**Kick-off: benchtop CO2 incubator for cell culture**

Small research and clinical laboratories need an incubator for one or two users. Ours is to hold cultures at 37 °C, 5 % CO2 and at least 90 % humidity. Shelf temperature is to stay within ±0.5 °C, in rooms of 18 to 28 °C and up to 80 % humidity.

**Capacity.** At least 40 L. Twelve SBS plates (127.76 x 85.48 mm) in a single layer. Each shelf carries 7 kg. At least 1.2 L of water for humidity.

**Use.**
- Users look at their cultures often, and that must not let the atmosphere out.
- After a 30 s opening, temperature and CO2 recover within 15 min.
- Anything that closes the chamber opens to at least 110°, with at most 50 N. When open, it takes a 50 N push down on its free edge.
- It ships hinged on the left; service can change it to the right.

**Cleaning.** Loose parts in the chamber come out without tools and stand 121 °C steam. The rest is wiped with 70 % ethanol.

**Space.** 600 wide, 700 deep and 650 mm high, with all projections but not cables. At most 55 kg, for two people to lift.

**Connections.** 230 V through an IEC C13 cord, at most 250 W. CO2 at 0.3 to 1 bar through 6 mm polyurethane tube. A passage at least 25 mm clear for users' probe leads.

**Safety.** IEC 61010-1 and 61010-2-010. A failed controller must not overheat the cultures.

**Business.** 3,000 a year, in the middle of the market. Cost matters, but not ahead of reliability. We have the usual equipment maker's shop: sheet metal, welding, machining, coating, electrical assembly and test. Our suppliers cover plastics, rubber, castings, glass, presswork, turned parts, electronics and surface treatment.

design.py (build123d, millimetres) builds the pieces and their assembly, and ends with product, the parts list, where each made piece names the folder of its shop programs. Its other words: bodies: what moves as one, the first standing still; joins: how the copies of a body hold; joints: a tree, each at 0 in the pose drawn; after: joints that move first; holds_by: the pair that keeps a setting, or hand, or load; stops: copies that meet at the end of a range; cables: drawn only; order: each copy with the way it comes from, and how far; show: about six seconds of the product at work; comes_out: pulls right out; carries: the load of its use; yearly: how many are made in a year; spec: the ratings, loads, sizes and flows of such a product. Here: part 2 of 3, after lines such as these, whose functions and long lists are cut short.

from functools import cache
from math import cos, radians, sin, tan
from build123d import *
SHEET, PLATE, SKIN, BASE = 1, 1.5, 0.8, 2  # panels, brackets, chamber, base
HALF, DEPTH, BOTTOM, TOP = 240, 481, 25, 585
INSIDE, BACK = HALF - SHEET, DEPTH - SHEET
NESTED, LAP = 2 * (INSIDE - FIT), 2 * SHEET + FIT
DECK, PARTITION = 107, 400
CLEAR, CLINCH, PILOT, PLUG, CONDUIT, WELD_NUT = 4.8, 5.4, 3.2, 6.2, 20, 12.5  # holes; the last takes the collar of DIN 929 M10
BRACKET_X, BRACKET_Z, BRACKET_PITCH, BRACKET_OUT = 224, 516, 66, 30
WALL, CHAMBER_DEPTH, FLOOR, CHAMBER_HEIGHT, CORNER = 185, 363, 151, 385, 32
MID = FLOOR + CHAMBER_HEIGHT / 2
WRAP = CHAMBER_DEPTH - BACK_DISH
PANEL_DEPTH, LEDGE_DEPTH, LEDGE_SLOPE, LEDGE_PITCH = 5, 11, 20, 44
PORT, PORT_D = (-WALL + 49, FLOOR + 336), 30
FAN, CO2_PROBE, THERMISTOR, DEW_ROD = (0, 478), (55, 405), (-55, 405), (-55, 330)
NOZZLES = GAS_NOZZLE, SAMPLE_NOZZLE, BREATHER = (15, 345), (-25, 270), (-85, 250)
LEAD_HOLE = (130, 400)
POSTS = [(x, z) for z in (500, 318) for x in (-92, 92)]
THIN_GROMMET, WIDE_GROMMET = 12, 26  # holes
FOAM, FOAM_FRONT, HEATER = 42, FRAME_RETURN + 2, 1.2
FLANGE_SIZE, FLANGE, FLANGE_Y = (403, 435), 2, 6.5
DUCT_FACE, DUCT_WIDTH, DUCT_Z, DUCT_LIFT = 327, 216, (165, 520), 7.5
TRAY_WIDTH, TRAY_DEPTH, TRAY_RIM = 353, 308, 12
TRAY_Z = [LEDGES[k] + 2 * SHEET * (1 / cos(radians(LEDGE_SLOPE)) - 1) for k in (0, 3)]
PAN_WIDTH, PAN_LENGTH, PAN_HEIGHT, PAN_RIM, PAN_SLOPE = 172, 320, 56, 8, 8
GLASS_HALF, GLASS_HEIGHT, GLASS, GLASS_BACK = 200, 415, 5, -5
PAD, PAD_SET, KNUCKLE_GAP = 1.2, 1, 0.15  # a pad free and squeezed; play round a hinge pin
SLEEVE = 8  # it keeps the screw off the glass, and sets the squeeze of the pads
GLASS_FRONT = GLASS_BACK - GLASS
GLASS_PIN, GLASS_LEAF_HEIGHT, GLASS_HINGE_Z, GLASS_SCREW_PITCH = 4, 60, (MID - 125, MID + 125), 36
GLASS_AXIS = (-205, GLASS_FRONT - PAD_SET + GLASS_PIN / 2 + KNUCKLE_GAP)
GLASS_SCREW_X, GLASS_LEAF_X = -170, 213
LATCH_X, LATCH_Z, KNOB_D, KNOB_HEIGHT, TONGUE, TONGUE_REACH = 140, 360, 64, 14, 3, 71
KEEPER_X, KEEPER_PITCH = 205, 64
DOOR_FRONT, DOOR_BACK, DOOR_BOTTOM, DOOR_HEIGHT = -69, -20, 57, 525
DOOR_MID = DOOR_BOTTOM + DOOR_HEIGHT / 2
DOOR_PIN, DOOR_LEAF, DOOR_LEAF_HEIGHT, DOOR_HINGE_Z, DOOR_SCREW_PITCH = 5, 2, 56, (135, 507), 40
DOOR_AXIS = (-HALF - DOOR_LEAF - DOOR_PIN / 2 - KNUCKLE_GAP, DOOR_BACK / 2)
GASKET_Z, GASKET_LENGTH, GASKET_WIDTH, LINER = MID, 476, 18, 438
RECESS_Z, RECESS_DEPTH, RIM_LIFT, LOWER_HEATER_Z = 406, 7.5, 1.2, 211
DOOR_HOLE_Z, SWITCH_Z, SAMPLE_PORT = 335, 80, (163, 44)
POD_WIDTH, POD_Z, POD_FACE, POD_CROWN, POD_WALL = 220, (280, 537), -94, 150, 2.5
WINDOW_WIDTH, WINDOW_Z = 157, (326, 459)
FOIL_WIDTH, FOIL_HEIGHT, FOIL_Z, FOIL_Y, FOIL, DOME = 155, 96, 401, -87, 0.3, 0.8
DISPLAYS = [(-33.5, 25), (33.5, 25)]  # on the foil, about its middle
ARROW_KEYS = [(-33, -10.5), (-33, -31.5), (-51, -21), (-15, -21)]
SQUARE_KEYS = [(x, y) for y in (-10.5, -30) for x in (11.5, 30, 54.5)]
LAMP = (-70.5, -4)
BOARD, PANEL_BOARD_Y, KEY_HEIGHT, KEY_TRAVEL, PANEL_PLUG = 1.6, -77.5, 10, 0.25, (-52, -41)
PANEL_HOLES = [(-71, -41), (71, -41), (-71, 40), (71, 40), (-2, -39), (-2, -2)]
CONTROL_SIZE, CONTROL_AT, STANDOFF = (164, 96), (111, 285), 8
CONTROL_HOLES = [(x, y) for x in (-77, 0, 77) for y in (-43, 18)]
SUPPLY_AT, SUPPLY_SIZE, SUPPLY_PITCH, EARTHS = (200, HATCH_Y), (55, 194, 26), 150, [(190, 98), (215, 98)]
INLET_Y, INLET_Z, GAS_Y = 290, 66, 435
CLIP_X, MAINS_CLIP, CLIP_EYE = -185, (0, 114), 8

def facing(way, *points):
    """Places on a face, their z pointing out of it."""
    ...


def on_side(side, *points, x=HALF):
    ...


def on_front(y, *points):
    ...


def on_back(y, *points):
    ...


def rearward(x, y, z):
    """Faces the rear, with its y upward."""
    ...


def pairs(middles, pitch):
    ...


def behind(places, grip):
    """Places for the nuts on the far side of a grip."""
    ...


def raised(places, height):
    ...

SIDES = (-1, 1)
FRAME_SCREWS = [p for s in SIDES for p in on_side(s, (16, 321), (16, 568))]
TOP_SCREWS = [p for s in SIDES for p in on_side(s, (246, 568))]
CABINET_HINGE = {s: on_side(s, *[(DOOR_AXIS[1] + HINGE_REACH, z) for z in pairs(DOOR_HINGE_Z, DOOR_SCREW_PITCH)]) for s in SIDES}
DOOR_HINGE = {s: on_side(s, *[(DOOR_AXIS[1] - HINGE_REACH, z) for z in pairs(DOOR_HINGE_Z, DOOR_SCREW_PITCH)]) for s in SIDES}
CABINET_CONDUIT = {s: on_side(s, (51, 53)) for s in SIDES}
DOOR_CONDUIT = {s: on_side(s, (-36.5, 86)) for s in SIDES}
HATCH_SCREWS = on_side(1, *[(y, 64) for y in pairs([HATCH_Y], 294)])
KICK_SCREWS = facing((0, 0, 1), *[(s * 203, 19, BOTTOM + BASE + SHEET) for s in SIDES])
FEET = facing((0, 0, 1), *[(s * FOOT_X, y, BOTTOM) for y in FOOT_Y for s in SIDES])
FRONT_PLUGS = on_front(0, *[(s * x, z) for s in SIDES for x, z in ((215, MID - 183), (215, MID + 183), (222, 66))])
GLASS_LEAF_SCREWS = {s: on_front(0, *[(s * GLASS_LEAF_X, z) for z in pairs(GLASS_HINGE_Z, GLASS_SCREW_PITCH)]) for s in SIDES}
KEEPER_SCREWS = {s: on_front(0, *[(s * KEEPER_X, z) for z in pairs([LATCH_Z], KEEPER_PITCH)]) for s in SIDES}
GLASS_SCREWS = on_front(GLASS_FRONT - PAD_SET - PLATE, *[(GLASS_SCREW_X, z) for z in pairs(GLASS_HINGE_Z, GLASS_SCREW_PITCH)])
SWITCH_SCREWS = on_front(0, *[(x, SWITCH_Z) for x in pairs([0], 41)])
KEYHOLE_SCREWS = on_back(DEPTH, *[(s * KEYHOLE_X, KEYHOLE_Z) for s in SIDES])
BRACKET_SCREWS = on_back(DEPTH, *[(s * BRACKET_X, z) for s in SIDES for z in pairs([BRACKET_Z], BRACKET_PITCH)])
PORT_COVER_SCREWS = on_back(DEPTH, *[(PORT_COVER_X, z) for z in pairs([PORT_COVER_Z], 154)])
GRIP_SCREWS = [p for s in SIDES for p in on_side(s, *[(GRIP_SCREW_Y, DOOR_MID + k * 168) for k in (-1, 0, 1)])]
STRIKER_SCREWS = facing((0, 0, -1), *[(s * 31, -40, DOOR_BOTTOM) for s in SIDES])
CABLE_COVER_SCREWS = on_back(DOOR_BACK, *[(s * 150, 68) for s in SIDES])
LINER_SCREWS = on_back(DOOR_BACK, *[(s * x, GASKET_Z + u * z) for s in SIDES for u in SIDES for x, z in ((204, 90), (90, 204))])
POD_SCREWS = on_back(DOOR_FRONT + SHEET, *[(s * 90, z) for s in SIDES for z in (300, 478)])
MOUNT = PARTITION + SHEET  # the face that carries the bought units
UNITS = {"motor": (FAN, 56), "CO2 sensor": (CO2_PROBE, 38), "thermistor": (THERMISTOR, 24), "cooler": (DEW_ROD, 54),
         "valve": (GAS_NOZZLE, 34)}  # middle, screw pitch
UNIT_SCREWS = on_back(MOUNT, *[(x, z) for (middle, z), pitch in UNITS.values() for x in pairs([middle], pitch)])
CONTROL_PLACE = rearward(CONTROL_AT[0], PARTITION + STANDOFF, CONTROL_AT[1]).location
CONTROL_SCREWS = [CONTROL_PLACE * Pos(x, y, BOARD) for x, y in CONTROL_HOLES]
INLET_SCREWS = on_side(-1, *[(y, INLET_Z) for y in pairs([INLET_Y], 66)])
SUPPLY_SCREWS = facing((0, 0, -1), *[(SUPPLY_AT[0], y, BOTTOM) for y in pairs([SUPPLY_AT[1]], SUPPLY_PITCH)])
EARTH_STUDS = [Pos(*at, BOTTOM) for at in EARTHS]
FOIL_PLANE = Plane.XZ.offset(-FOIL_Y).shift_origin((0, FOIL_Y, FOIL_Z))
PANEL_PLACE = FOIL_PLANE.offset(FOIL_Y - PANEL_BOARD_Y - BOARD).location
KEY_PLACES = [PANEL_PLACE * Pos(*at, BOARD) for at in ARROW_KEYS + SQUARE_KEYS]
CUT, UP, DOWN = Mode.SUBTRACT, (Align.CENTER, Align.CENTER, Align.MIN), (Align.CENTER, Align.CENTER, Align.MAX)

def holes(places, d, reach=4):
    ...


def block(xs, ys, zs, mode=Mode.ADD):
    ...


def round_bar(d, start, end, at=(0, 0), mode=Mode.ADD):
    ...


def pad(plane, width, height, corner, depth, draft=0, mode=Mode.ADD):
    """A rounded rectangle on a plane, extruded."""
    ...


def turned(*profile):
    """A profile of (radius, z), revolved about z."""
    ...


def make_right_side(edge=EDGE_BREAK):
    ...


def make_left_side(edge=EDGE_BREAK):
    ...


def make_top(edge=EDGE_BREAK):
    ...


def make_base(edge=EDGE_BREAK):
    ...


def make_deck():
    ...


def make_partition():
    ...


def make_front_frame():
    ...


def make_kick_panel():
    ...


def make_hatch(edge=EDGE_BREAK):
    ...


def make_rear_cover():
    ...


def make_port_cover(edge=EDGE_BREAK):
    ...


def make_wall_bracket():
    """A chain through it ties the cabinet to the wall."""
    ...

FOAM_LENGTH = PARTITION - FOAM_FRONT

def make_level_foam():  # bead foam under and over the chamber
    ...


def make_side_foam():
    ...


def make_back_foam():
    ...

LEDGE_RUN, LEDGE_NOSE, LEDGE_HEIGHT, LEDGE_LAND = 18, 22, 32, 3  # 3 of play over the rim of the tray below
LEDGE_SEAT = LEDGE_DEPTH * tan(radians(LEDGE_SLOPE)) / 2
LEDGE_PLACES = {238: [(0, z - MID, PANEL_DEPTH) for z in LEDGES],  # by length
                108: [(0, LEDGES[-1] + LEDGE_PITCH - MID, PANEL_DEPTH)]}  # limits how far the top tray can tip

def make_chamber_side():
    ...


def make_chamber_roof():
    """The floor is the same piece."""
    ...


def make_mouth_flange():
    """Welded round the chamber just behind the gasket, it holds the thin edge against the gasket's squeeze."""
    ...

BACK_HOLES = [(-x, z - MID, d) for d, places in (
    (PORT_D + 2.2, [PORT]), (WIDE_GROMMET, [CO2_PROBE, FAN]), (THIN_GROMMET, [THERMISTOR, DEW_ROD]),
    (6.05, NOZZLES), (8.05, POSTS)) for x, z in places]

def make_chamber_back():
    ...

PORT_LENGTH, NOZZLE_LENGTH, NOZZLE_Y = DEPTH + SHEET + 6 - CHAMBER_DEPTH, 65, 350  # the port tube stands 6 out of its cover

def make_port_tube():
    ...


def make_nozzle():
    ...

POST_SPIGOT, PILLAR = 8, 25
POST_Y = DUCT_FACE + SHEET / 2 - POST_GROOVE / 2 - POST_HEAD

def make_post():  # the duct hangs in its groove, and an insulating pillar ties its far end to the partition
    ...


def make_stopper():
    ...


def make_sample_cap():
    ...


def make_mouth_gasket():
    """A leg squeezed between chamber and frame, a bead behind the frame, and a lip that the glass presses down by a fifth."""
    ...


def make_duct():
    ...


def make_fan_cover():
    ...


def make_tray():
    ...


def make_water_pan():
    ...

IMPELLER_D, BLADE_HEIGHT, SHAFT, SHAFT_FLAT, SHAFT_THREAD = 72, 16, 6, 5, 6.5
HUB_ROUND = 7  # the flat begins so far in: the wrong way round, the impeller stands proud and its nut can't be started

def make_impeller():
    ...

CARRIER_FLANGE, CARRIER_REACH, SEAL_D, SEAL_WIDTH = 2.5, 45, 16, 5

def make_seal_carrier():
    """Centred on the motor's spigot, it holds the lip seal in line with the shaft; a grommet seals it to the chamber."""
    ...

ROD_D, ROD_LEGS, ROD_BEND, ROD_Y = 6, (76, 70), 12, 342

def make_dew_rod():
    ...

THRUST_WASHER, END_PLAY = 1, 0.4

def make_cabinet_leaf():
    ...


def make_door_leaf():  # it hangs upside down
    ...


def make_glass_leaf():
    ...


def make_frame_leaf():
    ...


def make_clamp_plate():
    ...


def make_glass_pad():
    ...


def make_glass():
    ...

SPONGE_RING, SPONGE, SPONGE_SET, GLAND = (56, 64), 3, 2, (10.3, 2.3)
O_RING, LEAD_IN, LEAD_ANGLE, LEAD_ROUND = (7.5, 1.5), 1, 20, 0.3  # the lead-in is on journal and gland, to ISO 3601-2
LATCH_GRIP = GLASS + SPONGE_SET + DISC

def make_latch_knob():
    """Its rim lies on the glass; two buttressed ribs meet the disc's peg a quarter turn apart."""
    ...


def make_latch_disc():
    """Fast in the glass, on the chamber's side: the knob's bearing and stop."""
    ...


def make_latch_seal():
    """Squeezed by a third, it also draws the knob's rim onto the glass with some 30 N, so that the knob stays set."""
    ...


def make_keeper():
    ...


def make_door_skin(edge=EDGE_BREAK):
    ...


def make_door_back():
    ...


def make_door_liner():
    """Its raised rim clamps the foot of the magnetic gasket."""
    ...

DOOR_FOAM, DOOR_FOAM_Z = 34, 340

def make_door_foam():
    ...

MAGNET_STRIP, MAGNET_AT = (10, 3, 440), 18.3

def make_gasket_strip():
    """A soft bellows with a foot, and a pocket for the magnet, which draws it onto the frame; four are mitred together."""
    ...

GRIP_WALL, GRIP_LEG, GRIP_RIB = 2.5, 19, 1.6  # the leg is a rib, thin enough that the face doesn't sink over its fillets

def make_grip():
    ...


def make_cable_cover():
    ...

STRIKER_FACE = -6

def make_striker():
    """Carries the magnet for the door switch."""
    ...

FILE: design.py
# Control pod

def pod_behind(inset):
    """All that lies behind the pod's crowned face and its sunk window, so far under their surface."""
    y, radius, low, high = POD_FACE + inset, POD_CROWN - inset, *WINDOW_Z
    with BuildPart() as body:
        block((-POD_WIDTH, POD_WIDTH), (y, y + 2 * radius), (high - 250, high + radius))
        with BuildSketch(Plane.XZ.offset(-y).shift_origin((0, y, (low + high) / 2))):
            Rectangle(WINDOW_WIDTH + 2 * inset, high - low + inset / 2)
        with BuildSketch(FOIL_PLANE.offset(-inset)):
            Rectangle(FOIL_WIDTH + 1 + 2 * inset, FOIL_HEIGHT + 1 + inset / 2)
        loft(ruled=True, mode=CUT)
        if inset:  # the corners behind the window's rim are round
            fillet(body.faces().sort_by(Axis.Y)[0].inner_wires()[0].edges(), inset / 2)
        with BuildSketch(Plane.YZ):
            with Locations((POD_FACE + POD_CROWN, high)):
                Circle(radius)
                Rectangle(2 * radius, 250, align=(Align.CENTER, Align.MAX))
        extrude(amount=POD_WIDTH, both=True, mode=Mode.INTERSECT)
    return body.part


DISPLAY_SIZE, DISPLAY_HEIGHT, DISPLAY_VIEW, PANE = (61.5, 39.5), 8.7, (57, 30), 0.5


def make_pod():
    low, high = POD_Z
    door = Plane.XZ.offset(-DOOR_FRONT).shift_origin((0, DOOR_FRONT, (low + high) / 2))
    depth, floor = DOOR_FRONT - POD_FACE, FOIL_PLANE.offset(-POD_WALL)
    with BuildPart() as inside:  # a skirt that stands back from the rim, and the bosses
        pad(door, POD_WIDTH - 14, high - low - 14, 9, depth, -0.7)
        pad(door, POD_WIDTH - 16, high - low - 16, 8, depth, 0.7, CUT)
        with Locations(*behind(POD_SCREWS, SHEET)):
            Cone(3.9, 4.2, depth, align=UP)
            Cone(1.7, 1.5, depth, align=UP, mode=CUT)
        add(pod_behind(POD_WALL - 0.5), mode=Mode.INTERSECT)
    with BuildPart() as pod:
        pad(door, POD_WIDTH, high - low, 15, depth)
        add(pod_behind(0), mode=Mode.INTERSECT)
        add(pod_behind(POD_WALL), mode=CUT)
        shell = pod.part
        add(inside.part)
        roots = new_edges(shell, inside.part, combined=pod.part)
        fillet([edge for edge in roots if not edge.is_closed], 1)  # the skirt's, on both sides; more would sink the face
        with BuildSketch(floor):
            with Locations(*PANEL_HOLES):
                Circle(3)
        extrude(amount=FOIL_Y + POD_WALL - PANEL_BOARD_Y)
        holes([PANEL_PLACE * Pos(*at, BOARD) for at in PANEL_HOLES], 2.3, 7.5)
        with BuildSketch(floor):
            with Locations(*DISPLAYS):
                Rectangle(DISPLAY_SIZE[0] + 1, DISPLAY_SIZE[1] + 1)
            with Locations(*ARROW_KEYS):  # wider than the domes, so that the foil gives
                Circle(8.5)
            with Locations(*SQUARE_KEYS):
                RectangleRounded(16.5, 17.5, 4)
            with Locations(LAMP):
                Circle(2)
        extrude(amount=POD_WALL, mode=CUT)
    return pod.part


@cache
def foil_form(skin):
    with BuildPart() as form:
        block((-FOIL_WIDTH / 2, FOIL_WIDTH / 2), (-FOIL_HEIGHT / 2, FOIL_HEIGHT / 2), (-2, skin))
        grow = skin * tan(radians(22.5))
        with BuildSketch(Plane.XY.offset(skin)):
            with Locations(*ARROW_KEYS):
                Circle(6.5 + grow)
            with Locations(*SQUARE_KEYS):
                RectangleRounded(15 + 2 * grow, 16 + 2 * grow, 3 + grow)
            with Locations(LAMP):  # it shines through the film
                Circle(2 + grow)
        extrude(amount=DOME, taper=45)
    return form.part


def make_key_foil():
    with BuildPart() as foil:
        add(foil_form(FOIL))
        add(foil_form(0), mode=CUT)
        with BuildSketch():
            with Locations(*DISPLAYS):
                RectangleRounded(*DISPLAY_VIEW, 1)
        extrude(amount=FOIL, mode=CUT)
    return foil.part


def make_window():
    """Laminated to the back of the foil all round, it closes the panel and guards the display's glass."""
    with BuildPart() as window:
        pad(Plane.XY, *DISPLAY_SIZE, 2, PANE)
    return window.part


def bare_board(size, screw_holes):
    with BuildPart() as board:
        Box(*size, BOARD, align=UP)
        holes([Pos(*at) for at in screw_holes], 3.2)
    return board.part


PANEL_SIZE = (152, 96)


def make_panel_board():
    return bare_board(PANEL_SIZE, PANEL_HOLES)


def make_control_board():
    return bare_board(CONTROL_SIZE, CONTROL_HOLES)


# Bought parts

def revolved(*profile):
    with BuildPart() as part:
        turned(*profile)
    return part.part


def ring(bore, outside, height, start=0):
    return revolved((bore / 2, start), (outside / 2, start), (outside / 2, start + height), (bore / 2, start + height))


def make_screw(d, length, head, height):
    with BuildPart() as screw:
        turned((0, -length), (d / 2, -length), (d / 2, 0), (head / 2, 0), (head / 2, 0.45 * height), (0.3 * head, height), (0, height))
        with Locations((0, 0, height)), PolarLocations(0, 2, angular_range=180):
            Box(head / 2, d / 5, height, mode=CUT)
    return screw.part


def hexagon(flats, start, end):
    with BuildSketch(Plane.XY.offset(start), mode=Mode.PRIVATE) as outline:
        RegularPolygon(flats / 2, 6, major_radius=False, rotation=30)
    extrude(outline.sketch, end - start)


def make_nut(d, flats, height):
    with BuildPart() as nut:
        hexagon(flats, 0, height)
        round_bar(d, 0, height, mode=CUT)
    return nut.part


def make_weld_nut():
    with BuildPart() as nut:
        hexagon(17, 0, 8)
        round_bar(WELD_NUT - 0.1, -1.15, 0)
        round_bar(10, -1.15, 8, mode=CUT)
    return nut.part


def make_pillar():
    with BuildPart() as pillar:
        hexagon(10, 0, PILLAR)
        round_bar(4, -8, 0)  # M4
        round_bar(4, PILLAR - 11, PILLAR, mode=CUT)  # M4
    return pillar.part


BUFFER_FLOOR, TOOTHED = 2, 0.5


def make_door_buffer():  # it stops the door while the conduit still has 25 of room
    return revolved((2.15, 0), (10, 0), (9, 25), (4.5, 25), (4.5, BUFFER_FLOOR), (2.15, BUFFER_FLOOR))


def make_clinch_nut():
    return revolved((2, -0.9), (CLINCH / 2, -0.9), (CLINCH / 2, 0), (3.95, 0), (3.95, 2), (2, 2))


def make_rivet(d, grip):
    head, high = 0.875 * d, 0.6 * d
    return revolved((0, high), (head / 2, 0.8 * high), (head, 0), (d / 2, 0), (d / 2, -grip), (head, -grip), (head / 2, -grip - 0.8 * high), (0, -grip - high))


def make_plug(hole, head, grip=SHEET, bore=0):
    """A dome over four barbed legs; with a bore it is a bushing."""
    r, tip = hole / 2 - 0.05, -grip - 2.5
    with BuildPart() as plug:
        turned((r - 0.6, 0), (r - 0.6, tip), (r - 0.2, tip), (r + 0.35, -grip), (r, -grip), (r, 0), (head / 2, 0), (head / 2 - 0.5, 1),
               (head / 2 - 2.5, 1.8), (bore / 2, 2), (bore / 2, 0))
        with PolarLocations(0, 2, angular_range=180):
            Box(head, hole / 4, -tip, align=DOWN, mode=CUT)
    return plug.part


def make_grommet(bore, hole, sheet, *inner_lip):
    r, seat, lip = bore / 2, hole / 2 + 0.25, hole / 2 + 1
    return revolved((r, -2), (lip, -2), (lip, 0), (seat, 0), (seat, sheet), (lip, sheet), (lip, sheet + 2), (r, sheet + 2), *inner_lip)


def make_cable_clip():
    with BuildPart() as clip:
        Box(19, 19, 1.5, align=UP)
        with Locations(*facing((1, 0, 0), (0, 0, CLIP_EYE))):
            Cylinder(7.2, 5)
            Cylinder(6, 5, mode=CUT)
    return clip.part


def make_foot():
    """Its origin is the collar's face, under the base."""
    with BuildPart() as foot:
        turned((0, -22.5), (14, -22.5), (15, -21), (15, -17), (13, -14.5), (7.5, -13.5), (7.5, -2.5), (13, -2.5), (13, 0), (5, 0), (5, 20), (0, 20))
        hexagon(19, -11, -2.5)
    return foot.part


def make_slab(length, width, height):
    with BuildPart() as slab:
        Box(length, width, height, align=UP)
    return slab.part


def make_heater(width, height):
    with BuildPart() as foil:
        pad(Plane.XY, width, height, 20, HEATER)
    return foil.part


def make_side_heater():  # a ladder that lies on the flats round the ledges
    with BuildPart() as foil:
        add(make_heater(264, 276))
        with BuildSketch():
            for length, places in LEDGE_PLACES.items():
                with Locations(*[(x, y + (LEDGE_SEAT - LEDGE_HEIGHT) / 2) for x, y, _ in places]):
                    RectangleRounded(length + 3, LEDGE_SEAT + LEDGE_HEIGHT + 3, 14)
        extrude(amount=HEATER, mode=CUT)
    return foil.part


def make_back_heater():
    with BuildPart() as foil:
        add(make_heater(340, 356))
        for x, y, d in BACK_HOLES:
            holes([Pos(x, y)], d + 8)
    return foil.part


EAR = 2


def ears(name, width=12):
    """The flange of a unit on the partition."""
    pitch = UNITS[name][1]
    pad(Plane.XY, pitch + 10, width, 3, EAR)
    holes([Pos(x, 0) for x in pairs([0], pitch)], CLEAR)


IMPELLER_Y = 352
MOTOR_REACH = MOUNT + CARRIER_FLANGE - IMPELLER_Y + BLADE_HEIGHT


def make_motor():
    with BuildPart() as motor:
        ears("motor", 20)
        round_bar(42, 0, 40)
        round_bar(SEAL_D - 0.15, -CARRIER_FLANGE, 0)
        round_bar(SHAFT + 0.1, -CARRIER_FLANGE, 36, mode=CUT)
    return motor.part


def make_motor_shaft():
    with BuildPart() as shaft:
        round_bar(SHAFT, -MOTOR_REACH, 35.9)
        block((SHAFT_FLAT - SHAFT / 2, SHAFT), (-SHAFT, SHAFT), (-MOTOR_REACH, BLADE_HEIGHT - HUB_ROUND - MOTOR_REACH), CUT)
        round_bar(4, -MOTOR_REACH - SHAFT_THREAD, -MOTOR_REACH)  # M4
    return shaft.part


def make_shaft_seal():
    r, lip = SEAL_D / 2 + 0.04, SHAFT / 2 - 0.02
    return revolved((r, 0), (r, SEAL_WIDTH), (4, SEAL_WIDTH), (lip, 1.5), (lip, 0.5), (4.6, 3.5), (r - 1.5, 3.5), (r - 1.5, 0))


def make_probe(name, d, reach, head, tip=None):
    with BuildPart() as probe:
        ears(name)
        round_bar(d, -reach, 0)
        round_bar(d + 6, 0, head)
        if tip:
            round_bar(tip[0], -reach - tip[1], -reach)
    return probe.part


ROD_SOCKET = ROD_Y + ROD_LEGS[0] - MOUNT


COLD_BLOCK = (-11, 11), (-9, 9), (3, 20)


def make_cooler_jacket():
    """Keeps the cold block off the partition and out of the room's air."""
    with BuildPart() as jacket:
        ears("cooler")
        Box(28, 24, COLD_BLOCK[2][1], align=UP)
        block(*COLD_BLOCK, CUT)
        holes([Pos(), *facing((0, 1, 0), (0, 10, 11))], ROD_D + 0.5)
    return jacket.part


def make_cooler():
    with BuildPart() as cooler:
        block(*COLD_BLOCK)
        block((-20, 20), (-20, 20), (20, 28))
        with Locations((0, 0, 28)), GridLocations(5.5, 0, 8, 1):
            Box(1.5, 40, 24, align=UP)
        round_bar(ROD_D + 0.1, 0, ROD_SOCKET, mode=CUT)
        holes(facing((0, 1, 0), (0, 6, 11)), 4, 4)  # M4, for the set screw
    return cooler.part


VALVE_SEAT, VALVE_LIFT = GAS_Y - MOUNT, 1.5


def make_valve():
    """Gas comes in from below (+y here), past the plunger, and leaves through the flange."""
    with BuildPart() as valve:
        ears("valve")
        block((-11, 11), (-11, 22), (0, VALVE_SEAT + 12))
        with Locations(*facing((0, -1, 0), (0, 11 - 22, VALVE_SEAT))):
            Cylinder(11, 26, align=UP)
        round_bar(6, 0, NOZZLE_Y + NOZZLE_LENGTH - MOUNT, mode=CUT)
        round_bar(4, 0, VALVE_SEAT, mode=CUT)
        for d, start, end in ((6, 10, 22), (3, 3, 10), (8.1, -17 - VALVE_LIFT, 3)):
            holes(facing((0, 1, 0), (0, (start + end) / 2, VALVE_SEAT)), d, (end - start) / 2)
    return valve.part


def make_filter():
    return revolved((2, 16), (3, 16), (3, 0), (15, -4), (15, -20), (6, -24), (6, -40), (3, -40), (3, -26), (2, -26))


def make_gas_inlet():
    """Push-in bulkhead union for 6 mm tube, M14 x 1."""
    with BuildPart() as union:
        hexagon(17, 0, 5)
        round_bar(14, -22, 0)
        round_bar(11, 5, 9)
        round_bar(4, -22, 9, mode=CUT)
        round_bar(6, -22, -9, mode=CUT)
        round_bar(6, -6, 9, mode=CUT)
    return union.part


def make_sample_port():
    return revolved((2, 16), (5, 16), (5, 2), (7, 2), (7, 0), (5, 0), (5, -9), (2.7, -9), (2.7, -16), (3.1, -16), (2.4, -21), (2, -21))


def make_hose(outside, bore, *path):
    with BuildPart() as hose:
        with BuildLine():
            line = FilletPolyline(*path, radius=20)
        with BuildSketch(Plane(line @ 0, z_dir=line % 0)):
            Circle(outside / 2)
            Circle(bore / 2, mode=CUT)
        sweep()
    return hose.part


def make_supply():
    with BuildPart() as supply:
        Box(*SUPPLY_SIZE, align=UP)
        holes([Pos(0, y) for y in pairs([0], SUPPLY_PITCH)], 4, 10)  # M4
    return supply.part


def make_mains_inlet():
    """IEC C14 inlet with its fuse drawer and a two-pole rocker."""
    with BuildPart() as inlet:
        pad(Plane.XY, 78, 33, 4, 3)
        Box(50, 28, 26, align=DOWN)
        holes([Pos(x, 0) for x in pairs([0], 66)], CLEAR)
        block((-23, -6), (-12.2, 12.2), (-14, 3), CUT)
        for x, y, high in ((-12.5, -7, -2), (-12.5, 7, -2), (-16.5, 0, 1)):
            block((x - 2, x + 2), (y - 1, y + 1), (-14, high))
        block((-3, 5), (-11, 11), (3, 4))
        block((9, 22), (-10, 10), (3, 7))
    return inlet.part


def make_mains_connector():
    """IEC C13."""
    with BuildPart() as plug:
        block((-8.5, 8.5), (-12.2, 12.2), (-14, 22))
        round_bar(11, 22, 36)
        for x, y in ((2, -7), (2, 7), (-2, 0)):
            block((x - 2, x + 2), (y - 1, y + 1), (-14, 2), CUT)
    return plug.part


def make_key_switch():
    with BuildPart() as switch:
        Box(6, 6, 3.6, align=UP)
        round_bar(3.6, 1.5 - KEY_TRAVEL, 3.6, mode=CUT)
    return switch.part


def make_door_switch():
    with BuildPart() as switch:
        block((-27, 27), (-8, 8), (-8, -SHEET))
        block((-11.5, 11.5), (-6.5, 6.5), (-SHEET, 0))
        holes([Pos(p.position.X, 0) for p in SWITCH_SCREWS], 4, 9)  # M4
    return switch.part


# Assembly

def names(piece, count, first=1):
    return [f"{piece}-{k}" for k in range(first, first + count)]


def joined(pieces, others, how):
    return [[a, b, how] for a in pieces for b in others]


def put(pieces, way, travel=30):
    return {"put": [pieces] if isinstance(pieces, str) else pieces, "from": way, "travel": travel}


def group(name, *steps):
    return {"group": name, "steps": list(steps)}


def first(piece):
    return {"put": [piece]}


def laid(*pieces):
    return {"put": list(pieces), "in_place": "threaded"}


LEFT, RIGHT, FRONT, REAR, ABOVE, BELOW = [-1, 0, 0], [1, 0, 0], [0, -1, 0], [0, 1, 0], [0, 0, 1], [0, 0, -1]
SIDE_PLACES = [Plane((s * (WALL + SKIN), WRAP / 2, MID), x_dir=(0, -s, 0), z_dir=(-s, 0, 0)).location for s in SIDES]
GASKET_PLACES = [Pos(0, DOOR_BACK, GASKET_Z) * Rot(0, 90 * k, 0) * Pos(-GASKET_LENGTH / 2, 0, 0) for k in range(4)]
UNIT = {name: on_back(MOUNT, at)[0] for name, (at, pitch) in UNITS.items()}
MOTOR_PLACE = UNIT["motor"] * Pos(0, 0, CARRIER_FLANGE)
LATCH, INLET = (LATCH_X, LATCH_Z), on_side(-1, (INLET_Y, INLET_Z))[0]
ROOF, LINER_Y, FILTER_Z = FLOOR + CHAMBER_HEIGHT, DOOR_BACK + RIM_LIFT + SKIN, GAS_NOZZLE[1] - 26
FRAME_FACE_SCREWS = GLASS_LEAF_SCREWS[-1] + KEEPER_SCREWS[1] + GLASS_LEAF_SCREWS[1] + KEEPER_SCREWS[-1]
CONDUIT_ENDS = [tuple(place[-1][0].position) for place in (CABINET_CONDUIT, DOOR_CONDUIT)]
CLIPS = [Pos(CLIP_X, CONDUIT_ENDS[0][1], BOTTOM + BASE), Pos(CLIP_X, CONDUIT_ENDS[1][1], DOOR_BOTTOM + LAP), Pos(*MAINS_CLIP, BOTTOM + BASE)]
DOOR_HEATER_Y = DOOR_BACK - RECESS_DEPTH
LEVEL_HEATERS = [Pos(0, WRAP / 2, ROOF + SKIN), Pos(0, WRAP / 2, FLOOR - SKIN) * Rot(0, 180, 0)]
LOWER_HEATER = on_front(DOOR_BACK, (0, LOWER_HEATER_Z))[0]
FRAME_NUTS = behind(FRAME_SCREWS[:2] + CABINET_HINGE[-1] + FRAME_SCREWS[2:] + CABINET_HINGE[1], LAP) + behind(FRAME_FACE_SCREWS, SHEET)
DOOR_NUTS = (behind(GRIP_SCREWS[:3] + DOOR_HINGE[-1] + GRIP_SCREWS[3:] + DOOR_HINGE[1] + STRIKER_SCREWS, LAP)
             + behind(LINER_SCREWS + CABLE_COVER_SCREWS, SHEET))
GAS_HOSE = [(9 - HALF, GAS_Y, INLET_Z), (GAS_NOZZLE[0], GAS_Y, INLET_Z), (GAS_NOZZLE[0], GAS_Y, FILTER_Z - 26)]
SAMPLE_HOSE = [(SAMPLE_NOZZLE[0], MOUNT + 2, SAMPLE_NOZZLE[1]), (SAMPLE_NOZZLE[0], 446, SAMPLE_NOZZLE[1]), (SAMPLE_NOZZLE[0], 446, SAMPLE_PORT[1]),
               (SAMPLE_PORT[0], 446, SAMPLE_PORT[1]), (SAMPLE_PORT[0], 10, SAMPLE_PORT[1])]

if __name__ == "__main__":
    screw, tapping, clinch = make_screw(4, 10, 8, 3.1), make_screw(4.2, 9.5, 8, 3.5), make_clinch_nut()
    heater, side_heater, foot, foot_pad = make_heater(300, 280), make_side_heater(), make_foot(), ring(0, 27, 2.5, -BOTTOM)
    chamber_side, roof, post, nozzle = make_chamber_side(), make_chamber_roof(), make_post(), make_nozzle()
    level_foam, side_foam, stopper, tray, grip = make_level_foam(), make_side_foam(), make_stopper(), make_tray(), make_grip()
    gasket_strip, glass_pad, bracket, display = make_gasket_strip(), make_glass_pad(), make_wall_bracket(), make_slab(*DISPLAY_SIZE, DISPLAY_HEIGHT)
    assembly = Compound(children=[
        Pos() * make_base(),  # Base-1
        Pos() * make_left_side(),  # Left side-1
        Pos() * make_right_side(),  # Right side-1
        Pos() * make_deck(),  # Deck-1
        Pos() * make_partition(),  # Partition-1
        Pos() * make_top(),  # Top-1
        Pos() * make_front_frame(),  # Front frame-1
        Pos() * make_kick_panel(),  # Kick panel-1
        Pos() * make_hatch(),  # Hatch-1
        Pos() * make_rear_cover(),  # Rear cover-1
        Pos() * make_port_cover(),  # Port cover-1
        *[Pos(s * BRACKET_X, DEPTH, BRACKET_Z) * bracket for s in SIDES],  # Wall bracket
        *[place * make_weld_nut() for place in raised(FEET, BASE)],  # Weld nut
        *[place * foot for place in FEET],  # Foot
        *[place * foot_pad for place in FEET],  # Foot pad
        *[place * make_door_buffer() for place in FRAME_SCREWS[:2]],  # Door buffer
        *[place * screw for place in raised(FRAME_SCREWS[:2], BUFFER_FLOOR) + FRAME_SCREWS[2:] + TOP_SCREWS],  # Side screw
        *[place * clinch for place in FRAME_NUTS],  # Frame nut
        *[place * clinch for place in behind(TOP_SCREWS, LAP)],  # Top nut
        *[place * ring(4.3, 8, TOOTHED) for place in KICK_SCREWS + raised(HATCH_SCREWS, SHEET)],  # Toothed washer
        *[place * tapping for place in raised(KICK_SCREWS, TOOTHED)],  # Kick screw
        *[place * screw for place in raised(HATCH_SCREWS, SHEET + TOOTHED)],  # Hatch screw
        *[place * screw for place in KEYHOLE_SCREWS + raised(BRACKET_SCREWS, PLATE) + raised(PORT_COVER_SCREWS, SHEET)],  # Rear screw
        *[place * clinch for place in behind(KEYHOLE_SCREWS[:1] + BRACKET_SCREWS[:2], 2 * SHEET) + behind(INLET_SCREWS, SHEET)],  # Left nut
        *[place * clinch for place in behind(KEYHOLE_SCREWS[1:] + BRACKET_SCREWS[2:], 2 * SHEET) + behind(HATCH_SCREWS, SHEET)],  # Right nut
        *[place * clinch for place in behind(PORT_COVER_SCREWS, SHEET)],  # Cover nut
        *[place * revolved((0, -6), (2, -6), (2, 0), (6, 0), (5.5, 1), (3.5, 1.8), (0, 2)) for place in CABINET_HINGE[1] + DOOR_HINGE[1]],  # Plug
        *[place * make_plug(CLINCH, 12) for place in FRONT_PLUGS],  # Front plug
        *[place * make_plug(CONDUIT, 25) for place in CABINET_CONDUIT[1] + DOOR_CONDUIT[1]],  # Conduit plug
        *[place * make_plug(CONDUIT, 25, bore=16) for place in CABINET_CONDUIT[-1] + DOOR_CONDUIT[-1]],  # Conduit bushing
        *[Pos(0, PARTITION - FOAM_LENGTH / 2, z) * Rot(0, turn, 0) * level_foam for z, turn in ((DECK + FOAM / 2, 0), (TOP - SHEET - FOAM / 2, 180))],  # Level foam
        *[Pos(s * (INSIDE - FOAM / 2), PARTITION - FOAM_LENGTH / 2, (DECK + TOP - SHEET) / 2) * Rot(0, 90, 0) * side_foam for s in SIDES],  # Side foam
        rearward(0, CHAMBER_DEPTH + SKIN + HEATER, MID).location * make_back_foam(),  # Back foam-1
        *[place * chamber_side for place in SIDE_PLACES],  # Chamber side
        Pos(0, WRAP / 2, FLOOR) * roof,  # Chamber roof-1
        Pos(0, WRAP / 2, ROOF) * Rot(0, 180, 0) * roof,  # Chamber roof-2
        rearward(0, WRAP, MID).location * make_chamber_back(),  # Chamber back-1
        on_back(FLANGE_Y, (0, MID))[0] * make_mouth_flange(),  # Mouth flange-1
        on_back(CHAMBER_DEPTH, PORT)[0] * make_port_tube(),  # Port tube-1
        *[place * stopper for place in on_back(CHAMBER_DEPTH + PORT_LENGTH, PORT) + on_front(CHAMBER_DEPTH, PORT)],  # Stopper
        *[place * nozzle for place in on_back(NOZZLE_Y, *NOZZLES)],  # Nozzle
        on_back(MOUNT + 2, BREATHER)[0] * revolved((3, 0), (6, 0), (6, 14), (15, 17), (15, 27), (2, 30), (2, 12), (3, 12)),  # Vent filter-1
        *[place * post for place in on_back(POST_Y, *POSTS)],  # Post
        *[place * make_pillar() for place in on_back(PARTITION - PILLAR, *POSTS)],  # Pillar
        *[place * screw for place in on_back(MOUNT, *POSTS)],  # Post screw
        on_front(0, (0, MID))[0] * make_mouth_gasket(),  # Mouth gasket-1
        *[place * heater for place in LEVEL_HEATERS],  # Heater
        *[place * side_heater for place in raised(SIDE_PLACES, PANEL_DEPTH - HEATER)],  # Side heater
        rearward(0, CHAMBER_DEPTH + SKIN, MID).location * make_back_heater(),  # Back heater-1
        on_front(DOOR_HEATER_Y, (0, RECESS_Z))[0] * make_heater(360, 230),  # Upper door heater-1
        LOWER_HEATER * make_heater(380, 120),  # Lower door heater-1
        *[place * make_slab(8, 20, 4) for place in raised([*LEVEL_HEATERS, LOWER_HEATER], HEATER)],  # Cut-out
        Pos() * make_duct(),  # Duct-1
        Pos() * make_fan_cover(),  # Fan cover-1
        *[Pos(0, DUCT_FACE - TRAY_DEPTH / 2, z) * tray for z in TRAY_Z],  # Tray
        Pos(0, CHAMBER_DEPTH - PAN_LENGTH / 2 - 0.1, FLOOR + PAN_HEIGHT) * Rot(180, 0, 0) * make_water_pan(),  # Water pan-1
        on_front(IMPELLER_Y, FAN)[0] * make_impeller(),  # Impeller-1
        on_front(IMPELLER_Y - BLADE_HEIGHT, FAN)[0] * ring(4.3, 9, 0.5),  # Fan washer-1
        on_front(IMPELLER_Y - BLADE_HEIGHT - 0.6, FAN)[0] * revolved((2, 0), (4, 0), (4, 5.2), (8, 5.2), (8, 9.2), (2, 9.2)),  # Fan nut-1
        MOTOR_PLACE * make_motor(),  # Motor-1
        MOTOR_PLACE * make_motor_shaft(),  # Motor shaft-1
        UNIT["motor"] * make_seal_carrier(),  # Seal carrier-1
        UNIT["motor"] * Pos(0, 0, -CARRIER_REACH) * make_shaft_seal(),  # Shaft seal-1
        *[place * make_grommet(5.6, THIN_GROMMET, SKIN) for place in on_back(CHAMBER_DEPTH, THERMISTOR, DEW_ROD)],  # Probe grommet
        *[place * make_grommet(19, WIDE_GROMMET, SKIN) for place in on_back(CHAMBER_DEPTH, CO2_PROBE, FAN)],  # Sensor grommet
        on_back(PARTITION, LEAD_HOLE)[0] * make_grommet(20, WIDE_GROMMET, SHEET),  # Lead grommet-1
        UNIT["CO2 sensor"] * make_probe("CO2 sensor", 20, 60, 45),  # CO2 sensor-1
        UNIT["thermistor"] * make_probe("thermistor", 6, 43, 12, tip=(2.5, 28)),  # Thermistor-1
        Pos(DEW_ROD[0], ROD_Y, DEW_ROD[1]) * make_dew_rod(),  # Dew rod-1
        UNIT["cooler"] * make_cooler(),  # Cooler-1
        UNIT["cooler"] * make_cooler_jacket(),  # Cooler jacket-1
        UNIT["cooler"] * facing((0, 1, 0), (0, 9, 11))[0] * ring(0, 4, 6, -6),  # Set screw-1
        UNIT["valve"] * make_valve(),  # Gas valve-1
        UNIT["valve"] * facing((0, -1, 0), (0, 3, VALVE_SEAT))[0] * ring(0, 8, 20),  # Valve plunger-1
        Pos(GAS_NOZZLE[0], GAS_Y, FILTER_Z) * make_filter(),  # Gas filter-1
        Pos() * make_hose(6, 4, *GAS_HOSE),  # Gas hose-1
        on_side(-1, (GAS_Y, INLET_Z))[0] * make_gas_inlet(),  # Gas inlet-1
        behind(on_side(-1, (GAS_Y, INLET_Z)), SHEET)[0] * make_nut(14, 21, 7),  # Inlet nut-1
        Pos() * make_hose(8, 5, *SAMPLE_HOSE),  # Sample hose-1
        on_front(0, SAMPLE_PORT)[0] * make_sample_port(),  # Sample port-1
        on_back(SHEET, SAMPLE_PORT)[0] * make_nut(10, 16, 5),  # Port nut-1
        on_front(-2, SAMPLE_PORT)[0] * make_sample_cap(),  # Sample cap-1
        Pos(*SUPPLY_AT, BOTTOM + BASE) * make_supply(),  # Power supply-1
        *[place * screw for place in raised(UNIT_SCREWS[:2], CARRIER_FLANGE + EAR) + raised(UNIT_SCREWS[2:], EAR) + SUPPLY_SCREWS],  # Unit screw
        *[place * clinch for place in behind(UNIT_SCREWS, SHEET)],  # Unit nut
        CONTROL_PLACE * make_control_board(),  # Control board-1
        *[place * ring(3, 4.2, STANDOFF) for place in raised(CONTROL_SCREWS, -BOARD - STANDOFF)],  # Standoff

        *[place * make_screw(3, 6, 5.6, 2.4) for place in CONTROL_SCREWS],  # Board screw
        *[place * ring(0, 4, 10) for place in EARTH_STUDS],  # Earth stud
        *[place * ring(4.3, 10, 1.6) for place in raised(EARTH_STUDS, BASE)],  # Earth lug
        *[place * make_nut(4, 7, 3.2) for place in raised(EARTH_STUDS, BASE + 1.6)],  # Earth nut
        *[place * make_cable_clip() for place in CLIPS],  # Cable clip
        INLET * make_mains_inlet(),  # Mains inlet-1
        *[place * screw for place in raised(INLET_SCREWS, 3)],  # Inlet screw
        INLET * Pos(-14.5, 0, 0) * make_mains_connector(),  # Mains cord-1
        on_front(0, (0, SWITCH_Z))[0] * make_door_switch(),  # Door switch-1
        *[place * screw for place in SWITCH_SCREWS],  # Switch screw
        *[place * screw for place in raised(FRAME_FACE_SCREWS[:6], PLATE) + FRAME_FACE_SCREWS[6:]],  # Frame screw
        Pos(KEEPER_X, 0, LATCH_Z) * make_keeper(),  # Keeper-1
        *[Pos(*GLASS_AXIS, z) * make_frame_leaf() for z in GLASS_HINGE_Z],  # Frame leaf
        *[Pos(*GLASS_AXIS, z) * Rot(0, 0, -90) * make_glass_leaf() for z in GLASS_HINGE_Z],  # Glass leaf
        *[Pos(*GLASS_AXIS, z + GLASS_LEAF_HEIGHT / 2) * make_rivet(GLASS_PIN, GLASS_LEAF_HEIGHT) for z in GLASS_HINGE_Z],  # Glass hinge pin
        *[Pos(*GLASS_AXIS, z - GLASS_LEAF_HEIGHT / 4) * ring(4.3, 9, 0.8) for z in GLASS_HINGE_Z],  # Glass hinge washer
        on_front(GLASS_BACK, (0, MID))[0] * make_glass(),  # Glass-1
        *[place * glass_pad for y in (GLASS_FRONT + PAD - PAD_SET, GLASS_BACK + PAD_SET) for place in on_front(y, *[(GLASS_SCREW_X, z) for z in GLASS_HINGE_Z])],  # Glass pad
        *[place * make_clamp_plate() for place in on_back(GLASS_BACK + PAD_SET, *[(GLASS_SCREW_X, z) for z in GLASS_HINGE_Z])],  # Clamp plate
        *[place * make_screw(4, 14, 8, 3.1) for place in GLASS_SCREWS],  # Glass screw
        *[place * ring(4.3, SLEEVE, GLASS + 2 * PAD_SET) for place in behind(GLASS_SCREWS, PLATE)],  # Glass sleeve
        on_front(GLASS_FRONT, LATCH)[0] * make_latch_knob(),  # Latch knob-1
        on_front(GLASS_BACK + SPONGE_SET, LATCH)[0] * make_latch_seal(),  # Latch seal-1
        on_front(GLASS_BACK + SPONGE_SET, LATCH)[0] * make_latch_disc(),  # Latch disc-1
        on_back(GLASS_FRONT + LATCH_GRIP - GLAND[1] + O_RING[1] / 2, LATCH)[0] * Torus(sum(O_RING) / 2, O_RING[1] / 2),  # Latch O-ring-1
        on_back(GLASS_FRONT + LATCH_GRIP, LATCH)[0] * ring(4.3, 15, 1.2),  # Latch washer-1
        on_back(GLASS_FRONT + LATCH_GRIP + 1.2, LATCH)[0] * make_screw(4.2, 13, 8, 3.5),  # Latch screw-1
        *[Pos(*DOOR_AXIS, z) * make_cabinet_leaf() for z in DOOR_HINGE_Z],  # Cabinet leaf
        *[Pos(*DOOR_AXIS, z) * Rot(180, 0, 0) * make_door_leaf() for z in DOOR_HINGE_Z],  # Door leaf
        *[Pos(*DOOR_AXIS, z + DOOR_LEAF_HEIGHT / 2) * make_rivet(DOOR_PIN, DOOR_LEAF_HEIGHT) for z in DOOR_HINGE_Z],  # Door hinge pin
        *[Pos(*DOOR_AXIS, z - DOOR_LEAF_HEIGHT / 4) * ring(5.3, 10, THRUST_WASHER) for z in DOOR_HINGE_Z],  # Door hinge washer
        *[place * screw for place in raised(CABINET_HINGE[-1] + DOOR_HINGE[-1], DOOR_LEAF)],  # Hinge screw
        Pos() * make_door_skin(),  # Door skin-1
        Pos() * make_door_back(),  # Door back-1
        *[place * clinch for place in DOOR_NUTS],  # Door nut
        rearward(0, DOOR_FRONT + SHEET, DOOR_FOAM_Z).location * make_door_foam(),  # Door foam-1
        on_front(LINER_Y, (0, GASKET_Z))[0] * make_door_liner(),  # Door liner-1
        *[place * screw for place in raised(LINER_SCREWS, SKIN) + raised(CABLE_COVER_SCREWS, SHEET)],  # Liner screw
        *[place * gasket_strip for place in GASKET_PLACES],  # Gasket strip
        *[place * Pos(GASKET_WIDTH / 2, MAGNET_AT, -MAGNET_STRIP[2] / 2) * make_slab(*MAGNET_STRIP) for place in GASKET_PLACES],  # Magnet strip
        on_front(DOOR_FRONT, (-HALF, DOOR_MID))[0] * Rot(0, 0, 180) * grip,  # Grip-1
        on_front(DOOR_FRONT, (HALF, DOOR_MID))[0] * grip,  # Grip-2
        *[place * screw for place in raised(GRIP_SCREWS, GRIP_RIB - 0.15)],  # Grip screw
        Pos() * make_cable_cover(),  # Cable cover-1
        Pos() * make_striker(),  # Striker-1
        *[place * screw for place in raised(STRIKER_SCREWS, PLATE)],  # Striker screw
        on_back(STRIKER_FACE, (0, SWITCH_Z))[0] * ring(0, 10, 3),  # Switch magnet-1
        Pos() * make_pod(),  # Pod-1
        *[place * make_screw(4.2, 13, 8, 3.5) for place in POD_SCREWS],  # Pod screw
        on_back(DOOR_FRONT, (0, DOOR_HOLE_Z))[0] * make_grommet(4, THIN_GROMMET, SHEET),  # Door grommet-1
        FOIL_PLANE.location * make_key_foil(),  # Key foil-1
        *[FOIL_PLANE.location * Pos(*at, -PANE) * make_window() for at in DISPLAYS],  # Window
        PANEL_PLACE * make_panel_board(),  # Panel board-1
        PANEL_PLACE * Pos(*DISPLAYS[0], BOARD) * display,  # Display-1
        PANEL_PLACE * Pos(*DISPLAYS[1], BOARD) * display,  # Second display-1
        *[place * make_key_switch() for place in KEY_PLACES],  # Key switch
        *[place * ring(0, 3.5, KEY_HEIGHT - 1.5, 1.5) for place in KEY_PLACES],  # Key plunger
        *[PANEL_PLACE * Pos(*at) * Rot(180, 0, 0) * make_screw(2.9, 8, 5.5, 2.4) for at in PANEL_HOLES],  # Panel screw
    ])


def made(piece, material, finish):
    return {piece: {"folder": piece.lower().replace(" ", "_"), "material": material, "finish": finish}}


def bought(name, finish, material, grams, **more):
    return {"bought": name, "finish": finish, "material": material, "grams": grams, **more}


def thread(d, pitch, start, end, male=False):
    return {"male": male, "d": d, "pitch": pitch, "from": start, "to": end}


WHITE, STAINLESS, GALVANISED = "#f1f1ef paint", "stainless steel 304", "galvanised steel DX51D"
MADE = {
    ("steel DC01", WHITE): ["Base", "Left side", "Right side", "Deck", "Partition", "Top", "Front frame", "Kick panel", "Hatch",
                            "Door skin", "Door back", "Cable cover"],
    (GALVANISED, "zinc steel"): ["Rear cover", "Port cover", "Wall bracket"],
    (STAINLESS, "stainless steel"): ["Chamber side", "Chamber roof", "Chamber back", "Port tube", "Nozzle", "Post", "Duct", "Fan cover",
                                     "Tray", "Water pan", "Mouth flange", "Keeper", "Frame leaf", "Glass leaf", "Clamp plate", "Cabinet leaf",
                                     "Door leaf", "Door liner", "Striker"],
    ("aluminium 6061-T4", "aluminium"): ["Dew rod"],
    ("PBT-GF30", "black plastic"): ["Seal carrier"],
    ("foam", "white foam"): ["Level foam", "Side foam", "Back foam", "Door foam"],  # expanded SAN bead
    ("silicone", "black rubber"): ["Mouth gasket", "Glass pad"],
    ("foam", "black foam"): ["Latch seal"],  # closed-cell silicone sponge
    ("silicone", "#dcdcd4 rubber"): ["Stopper", "Sample cap"],
    ("TPE", "black rubber"): ["Gasket strip"],
    ("soda-lime glass", "clear"): ["Glass"],  # tempered
    ("acetal (POM)", "black plastic"): ["Latch knob", "Latch disc"],
    ("PP medical", "white plastic"): ["Impeller"],
    ("ABS", "#dedde9 plastic"): ["Grip"],
    ("ABS", "#c3c5bf plastic"): ["Pod"],
    ("PC", "#2f2726 plastic"): ["Key foil"],
    ("PC", "clear"): ["Window"],
    ("FR4", "green"): ["Panel board", "Control board"],
}
FASTENERS = {
    "ISO7045 M4x10": ["Hatch screw", "Rear screw", "Post screw", "Inlet screw", "Switch screw", "Frame screw", "Hinge screw", "Striker screw",
                      "Unit screw", "Liner screw", "Grip screw"],
    "CLINCH M4": ["Frame nut", "Top nut", "Left nut", "Right nut", "Cover nut", "Door nut", "Unit nut"],
    "TAPPING 4.2x9.5": ["Kick screw"], "TAPPING 4.2x13": ["Pod screw"], "TAPPING 2.9x8": ["Panel screw"],
    "ISO7045 M3x6": ["Board screw"], "STANDOFF M3x8": ["Standoff"], "STUD M4x10": ["Earth stud"], "ISO4032 M4": ["Earth nut"],
    "ISO4026 M4x6": ["Set screw"], "ISO4035 M14x1": ["Inlet nut"], "ISO4035 M10x1": ["Port nut"], "MAGNET 10x3": ["Switch magnet"],
    "RIVET 4x60": ["Glass hinge pin"], "RIVET 5x56": ["Door hinge pin"], "NYLON M4": ["Glass hinge washer"], "NYLON M5": ["Door hinge washer"],
}
WET_FASTENERS = {"Glass screw": "ISO7045 M4x14", "Latch screw": "TAPPING 4.2x13", "Fan nut": "DIN466 M4", "Fan washer": "DIN137 M4"}
FOOT, MOTOR = "levelling foot M10 x 20 with rubber pad", "brushless fan motor 24 V 3 W, 1500 rpm, spigot 16, stainless shaft 6 with flat and M4 end"
KEY = "tactile switch 6 x 6 x 10, 2.6 N, 12 V 50 mA"
VALVE = "solenoid valve 24 V 2 W, normally closed, 2 l/min at 1 bar, push-in inlet 6, flange outlet with an O-ring for tube 6"
COOLER = "Peltier cooler 24 V 5 W with heat sink, jacketed cold block and its thermostat at 27 C"
DISPLAY = "white OLED display module 2.4 inch, 128 x 64, 5 V 0.3 W, I2C address "
HEATERS = {"Heater": (32, "300 x 280", 65), "Side heater": (18, "264 x 276 with six windows", 25), "Back heater": (30, "340 x 356 with holes", 90),
           "Upper door heater": (19, "360 x 230", 65), "Lower door heater": (16, "380 x 120", 40)}  # watts, size, grams
PIECES = {
    **{k: v for (material, finish), pieces in MADE.items() for piece in pieces for k, v in made(piece, material, finish).items()},
    **{piece: {"bought": name} for name, pieces in FASTENERS.items() for piece in pieces},
    **{piece: {"bought": name, "material": STAINLESS, "finish": "stainless steel"} for piece, name in WET_FASTENERS.items()},
    "Latch O-ring": {"bought": "ORING 7.5x1.5", "material": "silicone"},
    "Vent filter": bought("HEPA vent filter, push-in 6", "white plastic", "PP", 8),
    "Cable clip": bought("self-adhesive cable tie mount 19 x 19 with its tie", "white plastic", "PA6", 1.5),
    "Weld nut": bought("hexagon weld nut DIN 929 M10", WHITE, "mild steel S235", 10, threads=[thread(10, 1.5, [0, 0, -1.15], [0, 0, 8])]),
    "Pillar": bought("insulating pillar M4 x 25, male and female, hexagon 10", "black plastic", "PA6-GF30", 3,
                     threads=[thread(4, 0.7, [0, 0, 0], [0, 0, -8], True), thread(4, 0.7, [0, 0, PILLAR], [0, 0, PILLAR - 11])]),
    "Door buffer": bought("screw-on buffer 20 x 25, polyethylene, with a steel washer in its floor", "#e2e2d8 plastic", "HDPE", 6),
    "Toothed washer": bought("serrated lock washer DIN 6798 A4.3", "zinc steel", "spring steel", 0.2),  # it earths the panel through its paint
    "Glass sleeve": bought("spacer sleeve 8 x 4.3 x 7", "black plastic", "PA6-GF30", 0.3),
    "Foot": bought(FOOT, "chrome", "mild steel S235", 70, threads=[thread(10, 1.5, [0, 0, 0], [0, 0, 20], True)]),
    "Foot pad": bought(FOOT, "black rubber", "rubber", 2),
    "Side screw": {"bought": "ISO7045 M4x10", "finish": "#e2e2d8 paint"},
    "Plug": bought("screw-in dome plug M4 x 6, head 12", "#e2e2d8 plastic", "PA6", 0.3, threads=[thread(4, 0.7, [0, 0, 0], [0, 0, -6], True)]),
    "Front plug": bought("snap-in dome plug for hole 5.4, grip 1", "#e2e2d8 plastic", "PA6", 0.3),
    "Conduit plug": bought("snap-in dome plug for hole 20", "#e2e2d8 plastic", "PA6", 1.5),
    "Conduit bushing": bought("snap-in bushing for hole 20 and corrugated conduit 16", "black plastic", "PA6", 1.5),
    **{piece: bought(f"self-adhesive foil heater 24 V {watts} W, {size}", "aluminium", "aluminium 1050-H14", grams)
       for piece, (watts, size, grams) in HEATERS.items()},
    "Cut-out": bought("bimetal thermal cut-out 65 C 10 A, normally closed", "white plastic", "PBT-GF30", 3),
    "Motor": bought(MOTOR, "zinc steel", "mild steel S235", 180),
    "Motor shaft": bought(MOTOR, "stainless steel", STAINLESS, 22, threads=[thread(4, 0.7, [0, 0, -MOTOR_REACH], [0, 0, -MOTOR_REACH - SHAFT_THREAD], True)]),
    "Shaft seal": bought("shaft seal 6 x 16 x 5, spring-loaded PTFE lip, for dry running", "white plastic", "PTFE", 2),
    "Probe grommet": bought("silicone grommet for probe 6, hole 12", "#dcdcd4 rubber", "silicone", 1),
    "Sensor grommet": bought("silicone grommet for probe 20, hole 26", "#dcdcd4 rubber", "silicone", 2),
    "Lead grommet": bought("cable grommet 20, hole 26", "black rubber", "rubber EPDM", 2),
    "Door grommet": bought("cable grommet 4, hole 12", "black rubber", "rubber EPDM", 1),
    "CO2 sensor": bought("dual-beam infrared CO2 probe 0 to 20 %, 5 V 0.4 W, serial", "stainless steel", STAINLESS, 90),
    "Thermistor": bought("twin thermistor probe 2 x NTC 10k, stainless tip 2.5 x 28 on a plastic stem and flange", "black plastic", "PPS-GF40", 8),
    "Cooler": bought(COOLER, "aluminium", "aluminium 6063-T6", 90, threads=[thread(4, 0.7, [0, 3, 11], [0, 9, 11])]),
    "Cooler jacket": bought(COOLER, "black plastic", "PBT-GF30", 10),
    "Gas valve": bought(VALVE, "black plastic", "PBT-GF30", 85),
    "Valve plunger": bought(VALVE, "stainless steel", "stainless steel 430", 8),
    "Gas filter": bought("in-line gas filter 0.01 um, stem 6 and push-in 6", "white plastic", "PP", 12),
    "Gas hose": bought("polyurethane tube 6 x 4", "#9cc4e4 plastic", "TPU", 13, tube=6),
    "Sample hose": bought("silicone tube 8 x 5", "#dcdcd4 rubber", "silicone", 30, tube=8),
    "Gas inlet": bought("push-in bulkhead union for tube 6, M14 x 1", "nickel", "stainless steel 303", 25, threads=[thread(14, 1, [0, 0, 0], [0, 0, -22], True)]),
    "Sample port": bought("bulkhead hose nipple M10 x 1", "white plastic", "PP", 2, threads=[thread(10, 1, [0, 0, 0], [0, 0, -9], True)]),
    "Power supply": bought("enclosed slim power supply 230 V to 24 V 200 W, 194 x 55 x 26", "aluminium", "aluminium 5052-H32", 470,
                           threads=[thread(4, 0.7, [0, y, 0], [0, y, 10]) for y in pairs([0], SUPPLY_PITCH)]),
    "Mains inlet": bought("mains inlet IEC C14 230 V with fuse T2A and two-pole switch", "black plastic", "PA6 V0", 40),
    "Mains cord": bought("mains cord set 230 V, 3 x 0.75, connector IEC C13", "black plastic", "PVC", 160),
    "Earth lug": bought("ring terminal M4 with toothed washer", "tin", "copper", 1),
    "Door switch": bought("reed switch 24 V 0.1 A, flange mount", "#e2e2d8 plastic", "ABS", 8,
                          threads=[thread(4, 0.7, [p.position.X, 0, -SHEET], [p.position.X, 0, -8]) for p in SWITCH_SCREWS]),
    "Latch washer": bought("fender washer 4.3 x 15 x 1.2", "stainless steel", STAINLESS, 1.5),
    "Magnet strip": bought("flexible ferrite magnet strip 10 x 3", "black rubber", "rubber", 48),
    "Key switch": bought(KEY, "black plastic", "PA6", 0.3),
    "Key plunger": bought(KEY, "black plastic", "PA6", 0.1),
    "Display": bought(DISPLAY + "3C", "#060608 plastic", "glass", 18),
    "Second display": bought(DISPLAY + "3D", "#060608 plastic", "glass", 18),
}

STRIPS, TRAYS, SCREENS = names("Gasket strip", 4), names("Tray", 2), ["Display-1", "Second display-1"]
DOOR_HEATERS = ["Upper door heater-1", "Lower door heater-1"]
DOOR_SWING, GLASS_SWING, DOOR_AJAR, GLASS_AJAR = 140, 144, 120, 100
TRAY_DRAWN, PAN_DRAWN = 100, 150  # further out, the hand carries them
OPEN = {"door": DOOR_AJAR, "latch": 90, "glass": GLASS_AJAR}


def drawer(name, travel):
    return {"name": name, "type": "slide", "on": "cabinet", "moves": name, "at": [0, 0, MID], "axis": FRONT, "range": [0, travel],
            "comes_out": True, "lifts_off": True, "after": OPEN}


def hinge_steps(name, fixed, moving, k):
    return group(f"{name} hinge {k}", first(f"{fixed}-{k}"), put(f"{moving}-{k}", LEFT if name == "Door" else FRONT),
                 put(f"{name} hinge washer-{k}", LEFT), put(f"{name} hinge pin-{k}", ABOVE, 70))
